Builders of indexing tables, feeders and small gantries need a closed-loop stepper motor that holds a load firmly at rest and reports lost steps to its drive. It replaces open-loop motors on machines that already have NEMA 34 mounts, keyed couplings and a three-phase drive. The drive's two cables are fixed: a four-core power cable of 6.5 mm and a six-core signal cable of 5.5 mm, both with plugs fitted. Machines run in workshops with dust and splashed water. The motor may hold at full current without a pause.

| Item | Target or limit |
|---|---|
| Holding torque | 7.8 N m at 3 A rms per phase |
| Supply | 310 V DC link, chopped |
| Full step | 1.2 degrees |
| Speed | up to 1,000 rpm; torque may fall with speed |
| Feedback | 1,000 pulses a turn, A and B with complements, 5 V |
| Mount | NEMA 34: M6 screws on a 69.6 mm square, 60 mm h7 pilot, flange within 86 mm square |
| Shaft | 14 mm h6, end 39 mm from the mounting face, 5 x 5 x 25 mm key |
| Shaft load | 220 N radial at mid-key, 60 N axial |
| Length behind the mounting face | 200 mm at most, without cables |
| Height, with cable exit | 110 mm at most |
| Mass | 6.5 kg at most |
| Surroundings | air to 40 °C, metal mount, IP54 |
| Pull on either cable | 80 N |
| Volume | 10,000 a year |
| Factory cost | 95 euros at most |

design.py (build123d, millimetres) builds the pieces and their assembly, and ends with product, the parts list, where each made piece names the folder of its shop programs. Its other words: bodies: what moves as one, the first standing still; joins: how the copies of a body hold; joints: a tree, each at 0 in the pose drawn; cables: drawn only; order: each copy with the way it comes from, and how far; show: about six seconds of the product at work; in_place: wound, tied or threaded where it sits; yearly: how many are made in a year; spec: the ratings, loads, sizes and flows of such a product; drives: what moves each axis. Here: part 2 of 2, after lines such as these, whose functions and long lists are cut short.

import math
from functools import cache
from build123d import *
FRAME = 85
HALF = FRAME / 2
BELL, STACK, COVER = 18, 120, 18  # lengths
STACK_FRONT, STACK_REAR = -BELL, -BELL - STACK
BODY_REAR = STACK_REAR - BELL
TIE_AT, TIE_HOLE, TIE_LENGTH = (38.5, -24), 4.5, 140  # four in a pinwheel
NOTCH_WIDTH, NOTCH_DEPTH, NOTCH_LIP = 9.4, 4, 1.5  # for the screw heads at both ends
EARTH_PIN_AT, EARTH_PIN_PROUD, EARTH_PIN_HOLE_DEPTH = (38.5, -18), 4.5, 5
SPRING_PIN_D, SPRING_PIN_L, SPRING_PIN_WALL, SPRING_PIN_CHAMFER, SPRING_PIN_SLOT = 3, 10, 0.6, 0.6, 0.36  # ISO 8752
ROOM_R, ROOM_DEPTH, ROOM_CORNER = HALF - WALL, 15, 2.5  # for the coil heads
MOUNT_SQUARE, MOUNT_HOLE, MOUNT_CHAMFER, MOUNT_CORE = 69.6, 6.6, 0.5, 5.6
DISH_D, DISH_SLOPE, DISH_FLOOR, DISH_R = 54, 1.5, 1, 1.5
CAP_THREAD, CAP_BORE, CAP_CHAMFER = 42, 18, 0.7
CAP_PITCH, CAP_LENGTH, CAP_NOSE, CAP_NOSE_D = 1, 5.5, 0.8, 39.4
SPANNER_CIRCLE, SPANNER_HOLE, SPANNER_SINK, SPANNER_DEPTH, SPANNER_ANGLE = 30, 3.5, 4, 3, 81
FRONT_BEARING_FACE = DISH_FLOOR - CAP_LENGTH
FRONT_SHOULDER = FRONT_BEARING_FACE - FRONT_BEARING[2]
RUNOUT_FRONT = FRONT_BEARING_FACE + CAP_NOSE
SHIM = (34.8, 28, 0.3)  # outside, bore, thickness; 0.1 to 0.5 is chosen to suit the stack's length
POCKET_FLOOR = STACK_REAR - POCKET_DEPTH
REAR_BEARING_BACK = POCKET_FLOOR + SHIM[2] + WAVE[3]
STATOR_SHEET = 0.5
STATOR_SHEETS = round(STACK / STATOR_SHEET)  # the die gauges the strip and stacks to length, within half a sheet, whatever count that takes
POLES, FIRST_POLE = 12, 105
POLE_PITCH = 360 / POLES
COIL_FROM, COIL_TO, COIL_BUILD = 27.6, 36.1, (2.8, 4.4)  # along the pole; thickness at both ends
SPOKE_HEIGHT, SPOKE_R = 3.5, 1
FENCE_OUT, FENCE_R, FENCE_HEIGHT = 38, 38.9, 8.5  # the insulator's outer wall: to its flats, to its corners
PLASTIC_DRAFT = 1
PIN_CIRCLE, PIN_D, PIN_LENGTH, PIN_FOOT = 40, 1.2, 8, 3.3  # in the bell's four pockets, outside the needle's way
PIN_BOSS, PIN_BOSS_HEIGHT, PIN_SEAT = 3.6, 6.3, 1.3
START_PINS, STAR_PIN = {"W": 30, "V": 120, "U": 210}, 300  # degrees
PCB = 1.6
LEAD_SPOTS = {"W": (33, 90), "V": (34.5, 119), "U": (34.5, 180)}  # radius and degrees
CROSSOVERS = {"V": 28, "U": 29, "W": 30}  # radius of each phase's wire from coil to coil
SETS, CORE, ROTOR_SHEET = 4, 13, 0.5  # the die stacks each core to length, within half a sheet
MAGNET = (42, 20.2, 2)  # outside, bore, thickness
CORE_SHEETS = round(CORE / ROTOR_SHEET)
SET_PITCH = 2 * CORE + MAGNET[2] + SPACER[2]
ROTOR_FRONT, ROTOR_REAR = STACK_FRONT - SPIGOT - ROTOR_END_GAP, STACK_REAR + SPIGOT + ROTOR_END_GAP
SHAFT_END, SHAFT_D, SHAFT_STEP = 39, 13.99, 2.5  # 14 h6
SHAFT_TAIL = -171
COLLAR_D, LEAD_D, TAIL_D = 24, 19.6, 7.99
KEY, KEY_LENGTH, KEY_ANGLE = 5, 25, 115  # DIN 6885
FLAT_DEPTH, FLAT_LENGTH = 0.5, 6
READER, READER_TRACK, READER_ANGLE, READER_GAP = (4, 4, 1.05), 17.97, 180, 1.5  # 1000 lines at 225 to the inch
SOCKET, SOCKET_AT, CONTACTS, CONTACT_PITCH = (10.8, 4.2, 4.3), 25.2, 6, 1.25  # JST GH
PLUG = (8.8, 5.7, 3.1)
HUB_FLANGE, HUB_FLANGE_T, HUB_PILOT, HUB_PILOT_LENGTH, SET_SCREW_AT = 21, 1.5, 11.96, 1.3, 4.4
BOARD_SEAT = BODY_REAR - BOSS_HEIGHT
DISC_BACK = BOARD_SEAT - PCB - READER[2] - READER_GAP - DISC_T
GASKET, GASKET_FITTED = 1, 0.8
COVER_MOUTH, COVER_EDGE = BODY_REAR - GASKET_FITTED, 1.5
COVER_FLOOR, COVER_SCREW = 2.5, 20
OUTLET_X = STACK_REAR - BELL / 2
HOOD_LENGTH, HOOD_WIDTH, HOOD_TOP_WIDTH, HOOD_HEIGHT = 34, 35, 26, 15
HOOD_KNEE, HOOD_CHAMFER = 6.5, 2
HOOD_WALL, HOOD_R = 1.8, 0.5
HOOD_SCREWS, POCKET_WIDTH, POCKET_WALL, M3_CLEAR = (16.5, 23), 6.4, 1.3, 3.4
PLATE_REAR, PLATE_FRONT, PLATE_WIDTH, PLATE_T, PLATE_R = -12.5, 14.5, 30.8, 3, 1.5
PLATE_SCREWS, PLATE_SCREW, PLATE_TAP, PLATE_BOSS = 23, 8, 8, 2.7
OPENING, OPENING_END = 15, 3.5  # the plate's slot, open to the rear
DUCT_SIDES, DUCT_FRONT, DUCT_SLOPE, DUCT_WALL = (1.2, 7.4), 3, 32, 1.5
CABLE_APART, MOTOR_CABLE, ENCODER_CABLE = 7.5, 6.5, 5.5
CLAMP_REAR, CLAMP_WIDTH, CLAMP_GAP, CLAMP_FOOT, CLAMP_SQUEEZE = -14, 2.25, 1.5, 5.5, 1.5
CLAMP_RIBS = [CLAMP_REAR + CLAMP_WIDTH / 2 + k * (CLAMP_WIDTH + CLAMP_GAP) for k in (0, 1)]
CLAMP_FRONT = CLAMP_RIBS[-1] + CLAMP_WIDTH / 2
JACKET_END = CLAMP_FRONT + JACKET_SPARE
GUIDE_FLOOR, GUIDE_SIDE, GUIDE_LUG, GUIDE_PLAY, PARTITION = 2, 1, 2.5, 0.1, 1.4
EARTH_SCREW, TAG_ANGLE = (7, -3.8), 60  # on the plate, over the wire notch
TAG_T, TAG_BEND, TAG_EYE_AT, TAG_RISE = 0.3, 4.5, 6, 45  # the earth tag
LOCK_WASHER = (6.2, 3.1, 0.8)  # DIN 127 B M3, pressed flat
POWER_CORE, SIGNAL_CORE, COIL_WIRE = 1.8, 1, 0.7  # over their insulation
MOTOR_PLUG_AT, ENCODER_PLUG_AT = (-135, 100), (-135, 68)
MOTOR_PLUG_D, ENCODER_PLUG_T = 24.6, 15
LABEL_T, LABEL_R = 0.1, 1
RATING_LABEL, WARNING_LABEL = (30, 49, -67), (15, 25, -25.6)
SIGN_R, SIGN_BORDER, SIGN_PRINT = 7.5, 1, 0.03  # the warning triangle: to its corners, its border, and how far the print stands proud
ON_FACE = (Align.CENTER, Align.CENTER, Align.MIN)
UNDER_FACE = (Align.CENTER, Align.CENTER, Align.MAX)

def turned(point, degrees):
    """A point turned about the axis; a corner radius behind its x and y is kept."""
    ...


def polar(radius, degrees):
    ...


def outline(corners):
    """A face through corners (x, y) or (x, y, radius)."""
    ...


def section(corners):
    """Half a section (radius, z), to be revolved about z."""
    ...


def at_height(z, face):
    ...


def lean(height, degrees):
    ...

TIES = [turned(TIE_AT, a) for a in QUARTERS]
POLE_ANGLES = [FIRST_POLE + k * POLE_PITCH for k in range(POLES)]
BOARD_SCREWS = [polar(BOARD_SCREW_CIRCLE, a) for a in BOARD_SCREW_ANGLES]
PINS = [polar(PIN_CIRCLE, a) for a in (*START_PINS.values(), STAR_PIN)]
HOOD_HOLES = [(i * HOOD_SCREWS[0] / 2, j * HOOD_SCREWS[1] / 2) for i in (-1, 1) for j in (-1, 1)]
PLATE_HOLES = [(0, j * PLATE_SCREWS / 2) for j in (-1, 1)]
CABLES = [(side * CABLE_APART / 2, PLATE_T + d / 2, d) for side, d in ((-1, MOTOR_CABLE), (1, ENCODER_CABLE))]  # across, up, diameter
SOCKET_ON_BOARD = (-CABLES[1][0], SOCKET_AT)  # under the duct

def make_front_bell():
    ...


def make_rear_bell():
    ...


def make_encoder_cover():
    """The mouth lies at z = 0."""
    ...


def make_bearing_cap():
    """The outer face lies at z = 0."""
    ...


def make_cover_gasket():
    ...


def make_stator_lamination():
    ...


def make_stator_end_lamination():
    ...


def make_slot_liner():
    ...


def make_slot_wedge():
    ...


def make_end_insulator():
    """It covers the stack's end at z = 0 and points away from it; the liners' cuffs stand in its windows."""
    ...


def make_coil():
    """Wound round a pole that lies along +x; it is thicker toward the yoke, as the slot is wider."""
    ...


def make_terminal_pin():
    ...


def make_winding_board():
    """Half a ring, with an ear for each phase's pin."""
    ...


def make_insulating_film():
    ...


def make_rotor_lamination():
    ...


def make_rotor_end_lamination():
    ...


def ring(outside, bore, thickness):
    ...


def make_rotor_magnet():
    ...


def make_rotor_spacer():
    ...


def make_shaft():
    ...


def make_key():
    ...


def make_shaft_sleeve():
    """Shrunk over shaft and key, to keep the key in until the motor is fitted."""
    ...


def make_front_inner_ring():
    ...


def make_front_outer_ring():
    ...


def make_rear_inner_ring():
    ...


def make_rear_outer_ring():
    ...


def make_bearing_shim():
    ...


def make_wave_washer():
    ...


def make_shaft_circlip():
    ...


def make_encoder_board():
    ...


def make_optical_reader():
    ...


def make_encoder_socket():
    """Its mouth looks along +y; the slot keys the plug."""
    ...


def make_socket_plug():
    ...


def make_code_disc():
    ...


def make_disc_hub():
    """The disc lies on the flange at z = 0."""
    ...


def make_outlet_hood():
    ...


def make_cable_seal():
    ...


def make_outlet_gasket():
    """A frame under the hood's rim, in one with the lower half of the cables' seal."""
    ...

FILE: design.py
def make_cable_guide():
    """The clamp's lower jaw. It lines the plate's slot and walls the encoder's cores off from the phase leads, which each enter from the rear."""
    half, front = OPENING / 2 - GUIDE_PLAY, OPENING_END - PLATE_R
    between = (MOTOR_CABLE - ENCODER_CABLE) / 4
    lug = BELL / 2 - ROOM_DEPTH + GUIDE_PLAY
    with BuildPart() as guide:
        with BuildSketch():
            with Locations((CLAMP_REAR, 0)):
                Rectangle(JACKET_END - CLAMP_REAR, 2 * half, align=(Align.MIN, Align.CENTER))
        extrude(amount=GUIDE_FLOOR)
        with BuildSketch():
            with Locations(*[(x, 0) for x in CLAMP_RIBS]):
                Rectangle(CLAMP_WIDTH, 2 * half)
            with Locations(*[(CLAMP_FRONT, side * (half - GUIDE_SIDE / 2)) for side in (-1, 1)]):
                Rectangle(front - CLAMP_FRONT, GUIDE_SIDE, align=(Align.MIN, Align.CENTER))
        extrude(amount=PLATE_T)
        with BuildSketch():
            with Locations((CLAMP_FRONT + 3 * GUIDE_PLAY, between)):
                Rectangle(OPENING_END - CLAMP_FRONT - 4 * GUIDE_PLAY, PARTITION, align=(Align.MIN, Align.CENTER))
        extrude(amount=HOOD_HEIGHT - HOOD_WALL - GUIDE_PLAY, taper=PLASTIC_DRAFT / 2)
        with BuildSketch():  # hooks into the wire notch, and takes a pull on the cables
            with Locations((lug, -half)):
                Rectangle(JACKET_END - lug, half - GUIDE_SIDE, align=(Align.MIN, Align.MIN))
        extrude(amount=-GUIDE_LUG)
    return guide.part


def plate_corners():
    side = [(PLATE_FRONT, PLATE_WIDTH / 2), (PLATE_REAR, PLATE_WIDTH / 2), (PLATE_REAR, OPENING / 2), (OPENING_END, OPENING / 2)]
    return [(x, y, PLATE_R) for x, y in (*side, *[(x, -y) for x, y in side[::-1]])]


def make_outlet_plate():
    with BuildPart() as plate:
        extrude(outline(plate_corners()), amount=PLATE_T)
        with Locations(*PLATE_HOLES):
            Hole(M3_CLEAR / 2)
        with Locations(*HOOD_HOLES, EARTH_SCREW):
            Hole(3 / 2)  # M3
    return plate.part


def label(length, height):
    with BuildPart() as sticker:
        with BuildSketch():
            RectangleRounded(length, height, LABEL_R)
        extrude(amount=LABEL_T)
    return sticker.part


def make_rating_label():
    return label(*RATING_LABEL[:2])


def make_warning_label():
    """With the hot-surface sign, ISO 7010 W017: three waves over a bar, in a triangle."""
    corners, wave = (90, 210, 330), [(0.3 * math.sin(math.radians(a)), a / 160 - 0.9) for a in range(0, 361, 30)]
    with BuildPart() as sticker:
        add(label(*WARNING_LABEL[:2]))
        with BuildSketch():
            add(outline([turned((SIGN_R, 0, 1), a) for a in corners]))
            add(outline([polar(SIGN_R - 2 * SIGN_BORDER, a) for a in corners]), mode=Mode.SUBTRACT)
            with Locations((0, -1.7)):
                Rectangle(5, 0.6)
            add([outline([(x + sway - 0.25, y) for sway, y in wave] + [(x + sway + 0.25, y) for sway, y in wave[::-1]]) for x in (-1.4, 0, 1.4)])
        extrude(amount=LABEL_T + SIGN_PRINT)
    return sticker.part


# ---- Screws, tag and plugs


def pan_screw(d, length, head, height):
    with BuildPart() as screw:
        revolve(section([(0, -length), (0.39 * d, -length), (d / 2, 0.12 * d - length), (d / 2, 0), (head / 2, 0), (head / 2, 0.75 * height, 0.4 * height), (0.28 * head, height), (0, height)]), Axis.Z)
        for angle in (0, 90):  # cross recess
            extrude(Rot(0, 0, angle) * section([(-0.3 * head, height), (-0.08 * head, 0.25 * height), (0.08 * head, 0.25 * height), (0.3 * head, height)]), amount=0.11 * d, both=True, mode=Mode.SUBTRACT)
    return screw.part


def make_tie_screw():
    return pan_screw(4, TIE_LENGTH, 7, 2.6)


def make_cover_screw():
    return pan_screw(4, COVER_SCREW, 7, 2.6)


def make_small_screw():
    return pan_screw(3, 6, 5.6, 2.4)


def make_plate_screw():
    return pan_screw(3, PLATE_SCREW, 5.6, 2.4)


def make_earth_pin():
    with BuildPart() as pin:
        Cylinder(SPRING_PIN_D / 2, SPRING_PIN_L, align=UNDER_FACE)
        chamfer(pin.edges().filter_by(GeomType.CIRCLE), SPRING_PIN_CHAMFER, SPRING_PIN_WALL / 2)
        Cylinder(SPRING_PIN_D / 2 - SPRING_PIN_WALL, SPRING_PIN_L, align=UNDER_FACE, mode=Mode.SUBTRACT)
        with Locations((0, -SPRING_PIN_D / 2)):
            Box(SPRING_PIN_SLOT, SPRING_PIN_D, SPRING_PIN_L, align=UNDER_FACE, mode=Mode.SUBTRACT)
    return pin.part


def make_lock_washer():
    with BuildPart() as washer:
        add(ring(*LOCK_WASHER))
        Box(LOCK_WASHER[0], 0.4, LOCK_WASHER[2], align=(Align.MIN, Align.CENTER, Align.MIN), mode=Mode.SUBTRACT)
    return washer.part


def make_set_screw():
    with BuildPart() as screw:
        revolve(section([(0, 0), (1.5, 0), (1.5, -3.64), (1.15, -4), (0, -4)]), Axis.Z)
        with BuildSketch():
            RegularPolygon(0.75, 6, major_radius=False)
        extrude(amount=-1.6, mode=Mode.SUBTRACT)
    return screw.part


def make_earth_tag():
    wide = 3
    with BuildPart() as tag:
        Cylinder(2.75, TAG_T, align=ON_FACE)
        Box(TAG_BEND, wide, TAG_T, align=(Align.MIN, Align.CENTER, Align.MIN))
        with Locations(Location((TAG_BEND, 0, TAG_T / 2), (90, 0, 0))):
            Cylinder(TAG_T / 2, wide)
        with Locations(Location((TAG_BEND, 0, TAG_T / 2), (0, -TAG_RISE, 0))):
            Box(TAG_EYE_AT, wide, TAG_T, align=(Align.MIN, Align.CENTER, Align.CENTER))
            with Locations((TAG_EYE_AT, 0, 0)):
                Cylinder(wide / 2, TAG_T)
                Cylinder(0.7, 3 * TAG_T, mode=Mode.SUBTRACT)
        Cylinder(1.6, 3 * TAG_T, mode=Mode.SUBTRACT)
    return tag.part


def make_motor_plug():
    """The cable enters at z = 0."""
    ring_r = MOTOR_PLUG_D / 2
    with BuildPart() as plug:
        revolve(section([(MOTOR_CABLE / 2, 0), (6, 0), (9, 4), (9, 15), (8, 15), (8, 17), (10, 20), (10, 40), (ring_r - 1, 40), (ring_r, 41), (ring_r, 53), (ring_r - 1, 54),
                         (7, 54), (7, 59), (6, 59), (6, 50), (0, 50), (0, 10), (MOTOR_CABLE / 2, 10)]), Axis.Z)
        with Locations((0, 0, 42)), PolarLocations(ring_r, 12, 15):  # grip
            Cylinder(0.9, 10, align=ON_FACE, mode=Mode.SUBTRACT)
        with Locations((0, 0, 50)):
            with PolarLocations(3.5, 4, 45):  # pins in a shroud: the drive's socket is the live side
                Cylinder(0.5, 7, align=ON_FACE)
            with Locations((0, 6)):  # key
                Box(2, 1.6, 9, align=ON_FACE)
    return plug.part


def make_encoder_plug():
    """A D-sub of shell size E; the cable enters at z = 0."""
    def shell(inset):
        return at_height(38, outline([(x - math.copysign(inset, x), y - math.copysign(inset, y), 2.6 - inset) for x, y in ((-9.3, 4.6), (-7.7, -4.6), (7.7, -4.6), (9.3, 4.6))]))

    with BuildPart() as plug:
        extrude(section([(-7, 8), (7, 8), (16.5, 22, 3), (16.5, 38), (-16.5, 38), (-16.5, 22, 3)]), amount=ENCODER_PLUG_T / 2, both=True)
        Cone(4, 5.5, 8, align=ON_FACE)
        Cylinder(ENCODER_CABLE / 2, 10, align=ON_FACE, mode=Mode.SUBTRACT)
        extrude(shell(0), amount=6)
        extrude(shell(0.5), amount=6, mode=Mode.SUBTRACT)
        with Locations(*[(2.29 * (k - 2) + (0.57 if row else -0.57), 1.98 * row, 38) for row in (-1, 0, 1) for k in range(5)]):
            Cylinder(0.4, 5, align=ON_FACE)
        with Locations((-12.5, 0, 38), (12.5, 0, 38)):  # locking screws
            Cylinder(1.4, 4, align=ON_FACE)
    return plug.part


# ---- Places


def laid(along, across, up):
    """A point or a way about the motor, which lies on its side with the shaft toward -y."""
    return [across, -along, up]


MOTOR = Pos(0, 0, HALF) * Location(Plane.XZ)
OUTLET = Location(laid(OUTLET_X, 0, FRAME), (0, 0, -90))


def forward(z, angle=0, at=(0, 0)):
    return MOTOR * Location((*at, z), (0, 0, angle))


def rearward(z, angle=0, at=(0, 0)):
    """For a piece whose own z points to the rear."""
    return forward(z, angle, at) * Rot(0, 180, 0)


def on_side(along):
    return Location(Plane(laid(along, -HALF, HALF), x_dir=(0, -1, 0), z_dir=(-1, 0, 0)))


SET_FRONTS = [ROTOR_FRONT - k * SET_PITCH for k in range(SETS)]
# Front face of each core, and whether it is turned over: north cores are, south cores are not, and like poles meet at the spacers.
CORES = [(z - half * (CORE + MAGNET[2]), (k + half) % 2 == 0) for k, z in enumerate(SET_FRONTS) for half in (0, 1)]
CORE_PLACES = [forward(z - CORE / 2, KEY_ANGLE) * Rot(180 * over, 0, 0) * Pos(0, 0, CORE / 2 - ROTOR_SHEET) for z, over in CORES]  # of their end sheets
SLOTS = [forward(STACK_FRONT - STACK / 2, a + POLE_PITCH / 2) * Rot(180 * (k % 2), 0, 0) for k, a in enumerate(POLE_ANGLES)]
ON_BOARD = rearward(BOARD_SEAT - PCB)

if __name__ == "__main__":
    stator_sheet, rotor_sheet, rotor_end = make_stator_lamination(), make_rotor_lamination(), make_rotor_end_lamination()
    liner, insulator, coil, pin, magnet, spacer = make_slot_liner(), make_end_insulator(), make_coil(), make_terminal_pin(), make_rotor_magnet(), make_rotor_spacer()
    tie_screw, cover_screw, small_screw, plate_screw = make_tie_screw(), make_cover_screw(), make_small_screw(), make_plate_screw()
    wedge, earth_pin = make_slot_wedge(), make_earth_pin()
    assembly = Compound(children=[
        forward(0) * make_front_bell(),  # Front bell-1
        forward(DISH_FLOOR, SPANNER_ANGLE) * make_bearing_cap(),  # Bearing cap-1
        forward(STACK_FRONT - STATOR_SHEET) * make_stator_end_lamination(),  # Stator end lamination-1
        *[forward(STACK_FRONT - (k + 1) * STATOR_SHEET) * stator_sheet for k in range(1, STATOR_SHEETS)],  # Stator lamination
        *[place * liner for place in SLOTS],  # Slot liner
        *[place * wedge for place in SLOTS],  # Slot wedge
        forward(STACK_FRONT, -POLE_PITCH) * insulator,  # End insulator-1
        rearward(STACK_REAR) * insulator,  # End insulator-2
        *[forward(STACK_FRONT - STACK / 2, a) * coil for a in POLE_ANGLES],  # Coil
        *[rearward(STACK_REAR - PIN_FOOT, at=p) * pin for p in PINS],  # Terminal pin
        rearward(STACK_REAR - FENCE_HEIGHT) * make_winding_board(),  # Winding board-1
        forward(STACK_FRONT + EARTH_PIN_PROUD, at=EARTH_PIN_AT) * earth_pin,  # Earth pin-1
        rearward(STACK_REAR - EARTH_PIN_PROUD, at=EARTH_PIN_AT) * earth_pin,  # Earth pin-2
        forward(STACK_REAR) * make_rear_bell(),  # Rear bell-1
        forward(STACK_REAR - ROOM_DEPTH) * make_insulating_film(),  # Insulating film-1
        *[forward(-NOTCH_DEPTH, at=p) * tie_screw for p in TIES],  # Tie screw
        forward(0, KEY_ANGLE) * make_shaft(),  # Shaft-1
        forward(0, KEY_ANGLE) * make_key(),  # Key-1
        forward(0, KEY_ANGLE) * make_shaft_sleeve(),  # Shaft sleeve-1
        *[place * rotor_end for place in CORE_PLACES],  # Rotor end lamination
        *[place * Pos(0, 0, -k * ROTOR_SHEET) * rotor_sheet for place in CORE_PLACES for k in range(1, CORE_SHEETS)],  # Rotor lamination
        *[forward(z - CORE - MAGNET[2]) * magnet for z in SET_FRONTS],  # Rotor magnet
        *[forward(z) * spacer for z in SET_FRONTS[1:]],  # Rotor spacer
        forward(FRONT_SHOULDER) * make_front_inner_ring(),  # Front inner ring-1
        forward(FRONT_SHOULDER) * make_front_outer_ring(),  # Front outer ring-1
        forward(FRONT_BEARING_FACE) * make_shaft_circlip(),  # Shaft circlip-1
        forward(REAR_BEARING_BACK) * make_rear_inner_ring(),  # Rear inner ring-1
        forward(REAR_BEARING_BACK) * make_rear_outer_ring(),  # Rear outer ring-1
        forward(POCKET_FLOOR) * make_bearing_shim(),  # Bearing shim-1
        forward(POCKET_FLOOR + SHIM[2]) * make_wave_washer(),  # Wave washer-1
        rearward(BOARD_SEAT) * make_encoder_board(),  # Encoder board-1
        ON_BOARD * Location((*polar(READER_TRACK, READER_ANGLE), 0), (0, 0, READER_ANGLE)) * make_optical_reader(),  # Optical reader-1
        ON_BOARD * Pos(*SOCKET_ON_BOARD) * make_encoder_socket(),  # Encoder socket-1
        ON_BOARD * Pos(*SOCKET_ON_BOARD) * make_socket_plug(),  # Socket plug-1
        *[rearward(BOARD_SEAT - PCB, at=p) * small_screw for p in BOARD_SCREWS],  # Board screw
        forward(DISC_BACK, KEY_ANGLE) * make_disc_hub(),  # Disc hub-1
        forward(DISC_BACK) * make_code_disc(),  # Code disc-1
        forward(DISC_BACK - SET_SCREW_AT, KEY_ANGLE) * Location((TAIL_D / 2 - FLAT_DEPTH + 4, 0, 0), (0, 90, 0)) * make_set_screw(),  # Set screw-1
        forward(BODY_REAR - GASKET) * make_cover_gasket(),  # Cover gasket-1
        forward(COVER_MOUTH) * make_encoder_cover(),  # Encoder cover-1
        *[rearward(COVER_MOUTH - COVER + NOTCH_DEPTH, at=p) * cover_screw for p in TIES],  # Cover screw
        OUTLET * make_outlet_gasket(),  # Outlet gasket-1
        OUTLET * make_outlet_plate(),  # Outlet plate-1
        *[OUTLET * Pos(*p, PLATE_T) * plate_screw for p in PLATE_HOLES],  # Plate screw
        OUTLET * make_cable_guide(),  # Cable guide-1
        OUTLET * Location((*EARTH_SCREW, PLATE_T), (0, 0, TAG_ANGLE)) * make_earth_tag(),  # Earth tag-1
        OUTLET * Pos(*EARTH_SCREW, PLATE_T + TAG_T) * make_lock_washer(),  # Lock washer-1
        OUTLET * Pos(*EARTH_SCREW, PLATE_T + TAG_T + LOCK_WASHER[2]) * small_screw,  # Earth screw-1
        OUTLET * make_cable_seal(),  # Cable seal-1
        OUTLET * make_outlet_hood(),  # Outlet hood-1
        *[OUTLET * Pos(*p, HOOD_KNEE) * small_screw for p in HOOD_HOLES],  # Hood screw
        on_side(RATING_LABEL[2]) * make_rating_label(),  # Rating label-1
        on_side(WARNING_LABEL[2]) * make_warning_label(),  # Warning label-1
        Pos(*laid(*MOTOR_PLUG_AT, MOTOR_PLUG_D / 2)) * Location(Plane.XZ) * make_motor_plug(),  # Motor plug-1
        Pos(*laid(*ENCODER_PLUG_AT, ENCODER_PLUG_T / 2)) * Location(Plane.XZ) * make_encoder_plug(),  # Encoder plug-1
    ])


# ---- Wiring: points and ways are given along the motor, across it and up


def run(d, finish, *stations):
    """A wire or cable on the frame, through stations (point, direction)."""
    return {"d": d, "finish": finish, "through": [["frame", laid(*p), laid(*way)] for p, way in stations]}


def over_coils(radius, angle, height, sense=1):
    """A point behind the stack, and the way round the axis there."""
    across, up = polar(radius, angle)
    return (STACK_REAR - height, across, HALF + up), (0, *polar(sense, angle + 90))


def coil_head(radius):
    return SPOKE_HEIGHT + COIL_BUILD[0] + (COIL_BUILD[1] - COIL_BUILD[0]) * (radius - COIL_FROM) / (COIL_TO - COIL_FROM) + COIL_WIRE / 2


def pin_wire(pin_at, coil_at):
    """From a pin through the gap in the insulator's wall, and along that wall to a coil."""
    radius, sense = COIL_TO - 1.2, math.copysign(1, coil_at - pin_at)
    start = over_coils(PIN_CIRCLE - (PIN_D + COIL_WIRE) / 2, pin_at, PIN_BOSS_HEIGHT + 1.3)[0], (0, *polar(-1, pin_at))
    return run(COIL_WIRE, "copper", start, *[over_coils(radius, pin_at + sense * a, coil_head(radius), sense) for a in range(7, abs(coil_at - pin_at) + 1, 6)])


def phase_wires(phase, first, sense):
    """One wire winds every third pole, from its start pin round to the star pin, on a track of its own."""
    radius, clear, last = CROSSOVERS[phase], FENCE_HEIGHT - 0.8, (first + 270 * sense) % 360
    wires = [run(COIL_WIRE, "copper", *[over_coils(radius, first + sense * (90 * k + a), clear if 2 < a < 88 else coil_head(radius), sense) for a in (2, 15, 30, 45, 60, 75, 88)]) for k in range(3)]
    return [pin_wire(START_PINS[phase], first), *wires, pin_wire(STAR_PIN, last)]


FORE, AFT, DOWN = (1, 0, 0), (-1, 0, 0), (0, 0, -1)
(MOTOR_Y, MOTOR_Z, _), (ENCODER_Y, ENCODER_Z, _) = CABLES
POWER_BEND, SIGNAL_BEND, CORE_LAY = 5.4, 3.5, 1.3  # bend radii; how far two of the motor cable's cores lie over and under its middle


def in_outlet(x, y, z):
    return (OUTLET_X + x, y, FRAME + z)


def curled(y, z, radius, degrees):
    """A station of a core that leaves its jacket at height z and has curled down by that angle."""
    ahead, below = polar(radius, 90 - degrees)
    forth, down = polar(1, degrees)
    return in_outlet(JACKET_END + ahead, y, z - radius + below), (forth, 0, -down)


def behind_board(radius, angle, heading):
    """A station of a lead that lies behind the winding board and heads that way, in degrees."""
    return over_coils(radius, angle, FENCE_HEIGHT + PCB + POWER_CORE / 2 + 0.4)[0], (0, *polar(1, heading))


def phase_lead(phase, colour, lay, heading, *way):
    """From the jacket's end in a slack loop down through the wire notch, and along the back of the winding board to its pad."""
    y, z = MOTOR_Y + polar(POWER_CORE, lay)[0], MOTOR_Z + polar(CORE_LAY, lay)[1]
    return run(POWER_CORE, colour, *[curled(y, z, POWER_BEND, a) for a in (0, 40, 80, 125)], *[behind_board(*station) for station in (*way, (*LEAD_SPOTS[phase], heading))])


def earth_lead():
    """It arches over the phase leads to its tag, with slack."""
    out, up = polar(TAG_EYE_AT, TAG_RISE)
    x, y = polar(TAG_BEND + out, TAG_ANGLE)
    eye = in_outlet(EARTH_SCREW[0] + x, EARTH_SCREW[1] + y, PLATE_T + TAG_T / 2 + up)
    return run(POWER_CORE, "#9acd32 plastic", (in_outlet(JACKET_END, MOTOR_Y, MOTOR_Z + CORE_LAY), FORE), (in_outlet(EARTH_SCREW[0] - 3, MOTOR_Y, HOOD_HEIGHT - 4.5), FORE), (eye, (0.3, 1, -0.6)))


def signal_lead(k, colour):
    """From the jacket's end round the guide's floor, down the duct in two rows, and into the plug."""
    side, row = k - (CONTACTS - 1) / 2, (k % 2 - 0.5) * 0.9 * SIGNAL_CORE
    curl = [curled(ENCODER_Y + 0.55 * side * SIGNAL_CORE, ENCODER_Z + row, SIGNAL_BEND + row, (180 - DUCT_SLOPE) * n / 3) for n in range(4)]
    (x0, _, z0), slope = curl[-1]
    x, y, top = BOARD_SEAT - PCB - 0.62 - PLUG[2] / 2, ENCODER_Y + side * CONTACT_PITCH, HALF + SOCKET_AT + 0.9 - SOCKET[1] / 2 + PLUG[1]
    turn = x + SIGNAL_BEND * (1 - math.sin(math.radians(DUCT_SLOPE)))
    return run(SIGNAL_CORE, colour, *curl, ((turn, ENCODER_Y + side * SIGNAL_CORE, z0 - lean(x0 - turn, DUCT_SLOPE)), slope), ((x, y, top - 0.5), DOWN))


def lead_out(d, y, z, plug_at, plug_z, sweep):
    """From the outlet's rear face round behind the motor and down to a plug."""
    out = -HOOD_LENGTH / 2 - 2
    return run(d, "black plastic", (in_outlet(JACKET_END, y, z), AFT), (in_outlet(out, y, z), AFT), (in_outlet(out - sweep, y + sweep, z - 11), (0, 1, -0.7)),
               ((OUTLET_X + out - sweep + 6, plug_at[1] - 14, plug_z + 24), (0.4, 0.6, -1)), ((plug_at[0] - 6, plug_at[1], plug_z), FORE), ((plug_at[0] + 8, plug_at[1], plug_z), FORE))


# ---- Pieces, joins and order

TORQUE = 7.8  # N m, holding at 3 A
DIE_CAST, IRON, NYLON = "aluminium A380", "electrical steel M400-50A", "PA6-GF30 V0"


def made(name, material, finish, **more):
    return {name: {"folder": name.lower().replace(" ", "_"), "material": material, "finish": finish, **more}}


def bought(name, sold_as, material, finish, grams, **more):
    return {name: {"bought": sold_as, "material": material, "finish": finish, "grams": grams, **more}}


def thread(male, d, pitch, start, end):
    return {"male": male, "d": d, "pitch": pitch, "from": list(start), "to": list(end)}


def copies(name, count, first=1):
    return [f"{name}-{k}" for k in range(first, first + count)]


def put(names, way, travel, **more):
    return {"put": [names] if isinstance(names, str) else names, "from": laid(*way), "travel": travel, **more}


def stacked(sheets):
    return [{"put": sheets[:1]}, *[put(name, AFT, 2) for name in sheets[1:]]]


STATOR = ["Stator end lamination-1", *copies("Stator lamination", STATOR_SHEETS - 1)]
# The sheets of each core, from front to rear
CORE_STACKS = [[f"Rotor end lamination-{k + 1}", *copies("Rotor lamination", CORE_SHEETS - 1, 1 + k * (CORE_SHEETS - 1))][::-1 if over else 1] for k, (_, over) in enumerate(CORES)]
BETWEEN_CORES = [f"Rotor {'spacer' if k % 2 else 'magnet'}-{k // 2 + 1}" for k in range(2 * SETS - 1)]
ROTOR = [*(name for stack in CORE_STACKS for name in stack), *BETWEEN_CORES]
UP, SET_SCREW_WAY = (0, 0, 1), (0, *polar(1, KEY_ANGLE))

product = {
    "name": "Closed-loop stepper motor, NEMA 34, three phases, 7.8 N m",
    "yearly": 10000,
    "pieces": {
        # The front bell is painted black all over, then its mounting face and pilot are turned bright
        **made("Front bell", DIE_CAST, "aluminium", inside="black paint", threads=[thread(False, CAP_THREAD, CAP_PITCH, (0, 0, DISH_FLOOR), (0, 0, RUNOUT_FRONT))]),
        **made("Rear bell", DIE_CAST, "black paint"),
        **made("Encoder cover", DIE_CAST, "black paint"),
        **made("Bearing cap", "aluminium 6061-T6", "#1b1b1d paint", threads=[thread(True, CAP_THREAD, CAP_PITCH, (0, 0, 0), (0, 0, CAP_NOSE - CAP_LENGTH))]),
        # The paint lies only on the outside of the finished stack; between the sheets is the strip's insulating coat
        **made("Stator lamination", IRON, "black paint"),
        **made("Stator end lamination", IRON, "black paint"),
        **made("Rotor lamination", IRON, "steel"),
        **made("Rotor end lamination", IRON, "steel"),
        **made("Rotor spacer", "aluminium 5052-H32", "aluminium"),
        **made("Shaft", "stainless steel 303", "stainless steel"),
        **made("Slot liner", "PEN", "white plastic", flexible=True),
        **made("Slot wedge", "PEN", "white plastic", flexible=True),
        **made("End insulator", NYLON, "#e8e4d4 plastic"),
        **made("Insulating film", "PET", "white plastic"),
        **made("Winding board", "FR4", "green"),
        **made("Encoder board", "FR4", "green"),
        **made("Disc hub", "aluminium 6061-T6", "aluminium"),
        **made("Cover gasket", "rubber NBR", "black rubber"),
        **made("Outlet gasket", "rubber NBR", "black rubber"),
        **made("Outlet plate", "mild steel S235", "zinc steel"),
        **made("Cable guide", NYLON, "black plastic"),
        **made("Outlet hood", NYLON, "black plastic"),
        **made("Cable seal", "rubber NBR", "black rubber"),
        **made("Rating label", "PET", "white plastic"),
        **made("Warning label", "PET", "yellow plastic"),  # the sign is printed in black
        **bought("Coil", "enamelled copper winding wire 0.65 mm, class F, 14.3 m for a coil of 52 turns, 0.75 ohm, 3 A", "copper", "copper", 43),
        **bought("Terminal pin", "terminal pin 1.2 x 8, tinned brass", "brass", "tinned", 0.08),
        **bought("Rotor magnet", "ring magnet 42 x 20.2 x 2, axial, neodymium N38SH, delivered unmagnetised", "neodymium", "nickel", 16),
        **bought("Key", "parallel key DIN6885 AB 5 x 5 x 25, steel C45", "steel C45", "bright steel", 4.8),
        **bought("Shaft sleeve", "heat-shrink tube 18 / 9, 26 long", "rubber", "black rubber", 0.5),
        **{f"{end} {side} ring": {"bought": f"BEARING {size} 2RS C3", "material": "bearing steel 100Cr6", "finish": "steel"}
           for end, size in (("Front", 6203), ("Rear", 6202)) for side in ("inner", "outer")},
        **bought("Shaft circlip", "shaft circlip DIN 471 17 x 1, groove 16.2 x 1.1", "spring steel", "blackened spring steel", 0.83, flexible=True),
        **bought("Bearing shim", "housing shim ring 28 x 34.8 x 0.3, steel", "steel", "steel", 0.8),
        **bought("Wave washer", "wave spring washer for bearing 6202, 34.6 x 29 x 0.4, 60 N", "spring steel", "bright steel", 0.88, flexible=True),
        **bought("Code disc", "reflective code disc, 1000 lines, 44 x 12 x 0.3", "stainless steel", "chrome", 3.3),
        **bought("Optical reader", "reflective optical encoder AEDR-9820A, 225 lines an inch, 5 V 30 mA, rated to 125 C", "epoxy", "dark grey plastic", 0.05),
        **bought("Encoder socket", "JST GH connector, 6 contacts, 50 V 1 A, rated to 105 C", "PA", "#efe6cf plastic", 0.2),
        **bought("Socket plug", "JST GH connector, 6 contacts, 50 V 1 A, rated to 105 C", "PBT", "white plastic", 0.15),
        **bought("Earth tag", "solder tag M3, tail bent up 45 deg", "brass, tinned", "tinned", 0.105),
        **bought("Lock washer", "spring lock washer M3, DIN 127 B, 3.1 x 6.2 x 0.8", "spring steel", "zinc steel", 0.12),
        **bought("Earth pin", "slotted spring pin ISO 8752 3 x 10, heavy duty, 6.32 kN", "spring steel", "oiled spring steel", 0.326, flexible=True),
        **bought("Motor plug", "circular cable plug SP17, 4 pins, 500 V 5 A", "PA", "black plastic", 20),
        **bought("Encoder plug", "D-sub plug HD15 with moulded hood, 15 contacts, 1 A", "PVC", "dark grey plastic", 22),
        # The serrations lock these screws and bond the front bell and the cover to the rear bell; they are not drawn
        **bought("Tie screw", "pan head screw M4x140, cross recess, serrated under the head", "steel", "zinc steel", 14, threads=[thread(True, 4, 0.7, (0, 0, 20 - TIE_LENGTH), (0, 0, -TIE_LENGTH))]),
        **bought("Cover screw", "pan head screw M4x20, cross recess, serrated under the head", "steel", "blackened steel", 2.4, threads=[thread(True, 4, 0.7, (0, 0, 0), (0, 0, -COVER_SCREW))]),
        **{f"{name} screw": {"bought": "ISO7045 M3x6"} for name in ("Hood", "Earth", "Board")},
        "Plate screw": {"bought": f"ISO7045 M3x{PLATE_SCREW}"},
        "Set screw": {"bought": "ISO4026 M3x4"},
    },
    "bodies": {
        "frame": ["Front bell-1"],
        "rotor": ["Shaft-1", "Key-1", "Shaft sleeve-1", *ROTOR, "Front inner ring-1", "Rear inner ring-1", "Shaft circlip-1", "Disc hub-1", "Code disc-1", "Set screw-1"],
    },
    "joins": [
        *[[a, b, "glue"] for stack in (STATOR, *CORE_STACKS) for a, b in zip(stack, stack[1:])],  # interlocked in the die, then varnished
        *[[name, "Shaft-1", "press"] for stack in CORE_STACKS for name in (stack[0], stack[-1])],  # every sheet of a core is tight on the knurl
        *[[name, side, "glue"] for k, name in enumerate(BETWEEN_CORES) for side in (CORE_STACKS[k][-1], CORE_STACKS[k + 1][0])],
        ["Front inner ring-1", "Shaft-1", "press"], ["Rear inner ring-1", "Shaft-1", "press"], ["Shaft circlip-1", "Shaft-1", "snap"],
        *[["Earth pin-1", name, "press"] for name in ("Front bell-1", STATOR[2])], *[["Earth pin-2", name, "press"] for name in ("Rear bell-1", STATOR[-3])],  # each grips ten sheets
        ["Key-1", "Shaft-1", "press"], ["Code disc-1", "Disc hub-1", "glue"],
        ["Shaft sleeve-1", "Shaft-1", "press"],  # shrunk on with hot air
        *[[name, "End insulator-2", "glue"] for name in copies("Terminal pin", len(PINS))],
        *[[name, "Winding board-1", "solder"] for name in copies("Terminal pin", len(START_PINS))],
        *[[name, end, "tie"] for name in copies("Coil", POLES) for end in copies("End insulator", 2)],  # wound round pole and insulators, then varnished
        # The winding's varnish bonds liners and insulators to the whole stack, and the wedges to the liners
        *[[name, STATOR[0], "glue"] for name in (*copies("Slot liner", POLES), "End insulator-1")], ["End insulator-2", STATOR[-1], "glue"],
        *[[wedge, liner, "glue"] for wedge, liner in zip(copies("Slot wedge", POLES), copies("Slot liner", POLES))],
        ["Insulating film-1", "Rear bell-1", "glue"],
        ["Optical reader-1", "Encoder board-1", "solder"], ["Encoder socket-1", "Encoder board-1", "solder"],
        # A label sticks to every sheet that it covers
        *[[name, STATOR[int((STACK_FRONT - x) / STATOR_SHEET)], "glue"] for name, x in (("Rating label-1", RATING_LABEL[2]), ("Warning label-1", WARNING_LABEL[2]))],
    ],
    "joints": [{"name": "shaft", "type": "hinge", "on": "frame", "moves": "rotor", "at": [0, 0, HALF], "axis": laid(*FORE)}],
    "drives": [{"joint": "shaft", "by": ["Coil-1", "Rotor magnet-1"], "rated": TORQUE, "peak": TORQUE, "speed": 6000, "brake": False}],

    # Rails, both from the drive in its cabinet, which also holds the fuse and the stop circuit:
    #   phases U, V, W: 310 V chopped from 220 V mains, 3 A; motor plug, 4 x 0.75 mm2 cable, winding board, twelve coils in star
    #   protective earth: the fourth core of that cable, to the earth tag on the outlet plate, which is screwed on the rear bell's bare seat;
    #     from there by the earth pins to stack and front bell, and by the serrated screws to front bell and cover
    #   encoder: 5 V, 60 mA; encoder plug, shielded cable of six cores, duct, encoder board; A+, A-, B+ and B- return to the drive's RS-422 inputs;
    #     the shield is earthed at the plug, and inside the motor the duct's metal screens the cores
    "cables": [
        lead_out(MOTOR_CABLE, MOTOR_Y, MOTOR_Z, MOTOR_PLUG_AT, MOTOR_PLUG_D / 2, 34),
        lead_out(ENCODER_CABLE, ENCODER_Y, ENCODER_Z, ENCODER_PLUG_AT, ENCODER_PLUG_T / 2, 25),
        phase_lead("U", "red plastic", 270, 245, (33.5, 98, 250), (29, 125, 215), (30, 155, 235)),
        phase_lead("V", "black plastic", 180, 205, (35, 103, 230)),
        phase_lead("W", "white plastic", 0, 295),
        earth_lead(),
        *[signal_lead(k, f"{colour} plastic") for k, colour in enumerate(("black", "red", "blue", "white", "green", "yellow"))],
        *phase_wires("U", 195, -1), *phase_wires("W", 45, 1), *phase_wires("V", 165, -1),
    ],
    "order": [
        *stacked(STATOR),
        put(copies("Slot liner", POLES), AFT, STACK + 5),
        put("End insulator-1", FORE, 10),
        put("End insulator-2", AFT, 10),
        put(copies("Terminal pin", len(PINS)), AFT, 10),
        {"put": copies("Coil", POLES), "in_place": "wound"},
        put(copies("Slot wedge", POLES), AFT, STACK + 15),
        put("Winding board-1", AFT, 10),
        put("Earth pin-1", FORE, 12),
        put("Earth pin-2", AFT, 12),
        {"group": "rear end", "steps": [
            {"put": ["Rear bell-1"]},
            put("Insulating film-1", FORE, 20),
            put("Bearing shim-1", FORE, 20),
            put("Wave washer-1", FORE, 20),
        ]},
        put(["@rear end"], AFT, 40),  # the three phase leads are soldered on first, and its open notch slides over them
        {"group": "rotor", "steps": [
            {"put": ["Shaft-1"]},
            *[step for k, stack in enumerate(CORE_STACKS) for step in (
                {"group": f"core {k + 1}", "steps": stacked(stack)},
                *[put(name, AFT, CORES[k][0] - SHAFT_TAIL + 2) for name in (f"@core {k + 1}", *BETWEEN_CORES[k:k + 1])])],
            # The bare rotor is now ground, washed, and magnetised in four close-fitting coils of alternate sense.
            put(["Rear inner ring-1", "Rear outer ring-1"], AFT, 35),
            put("Front bell-1", FORE, 62),  # it lies on the first core until the cap draws it up to its bearing
            put(["Front inner ring-1", "Front outer ring-1"], FORE, 60),  # the rear journal's end stands on a hollow anvil, so neither bearing takes load through its balls
            put("Shaft circlip-1", FORE, 48),
            put("Bearing cap-1", FORE, 48),
        ]},
        put(["@rotor"], FORE, 170),  # with its front bell, and led between centres against the magnets' pull
        put(copies("Tie screw", 4), FORE, TIE_LENGTH + 5),
        {"group": "board", "steps": [{"put": ["Encoder board-1"]}, put(["Optical reader-1", "Encoder socket-1"], AFT, 10)]},
        put(["@board"], AFT, 20),
        put(copies("Board screw", len(BOARD_SCREWS)), AFT, 20),
        put("Socket plug-1", UP, 20),  # its cores drop into the open duct
        {"group": "disc", "steps": [{"put": ["Disc hub-1"]}, put("Code disc-1", FORE, 5)]},
        put(["@disc"], AFT, 12),
        put("Set screw-1", SET_SCREW_WAY, 45),
        put("Cover gasket-1", AFT, 20),
        put("Encoder cover-1", AFT, 20),
        put(copies("Cover screw", 4), AFT, COVER_SCREW + 5),
        put("Outlet gasket-1", UP, 10),  # both cables stand upright, and their plugs pass its opening
        put("Cable guide-1", UP, 15),
        put("Outlet plate-1", UP, 15),
        put(copies("Plate screw", 2), UP, 15),
        put("Earth tag-1", UP, 15),
        put("Lock washer-1", UP, 15),
        put("Earth screw-1", UP, 15),
        put("Cable seal-1", UP, 15),  # on the cables, which are now laid back in the guide and the gasket
        put("Outlet hood-1", UP, 20),
        put(copies("Hood screw", 4), UP, 20),  # to 0.3 N m, until the hood stands on the plate
        put("Key-1", SET_SCREW_WAY, 10),
        put("Shaft sleeve-1", FORE, 30),
        put(["Rating label-1", "Warning label-1"], (0, -1, 0), 5),
        put(["Motor plug-1", "Encoder plug-1"], UP, 30),
    ],
    "show": [
        {"move": {"shaft": 90}, "seconds": 0.8},
        {"move": {"shaft": 180}, "seconds": 0.8},
        {"move": {"shaft": 900}, "seconds": 2.4, "steady": True},
        {"move": {"shaft": 0}, "seconds": 2},
    ],
    "spec": {
        "grams": 5480,
        "size": [None, 214, 100],
        "ip": 54,
        "mates": [["Front bell-1", f"holes {MOUNT_SQUARE}"]],
        "loads": [{"joint": "shaft", "newton_metres": TORQUE}, {"on": "Shaft-1", "newtons": 220, "way": laid(*DOWN), "at": laid(SHAFT_END - KEY_LENGTH / 2, 0, HALF)}],
    },
}
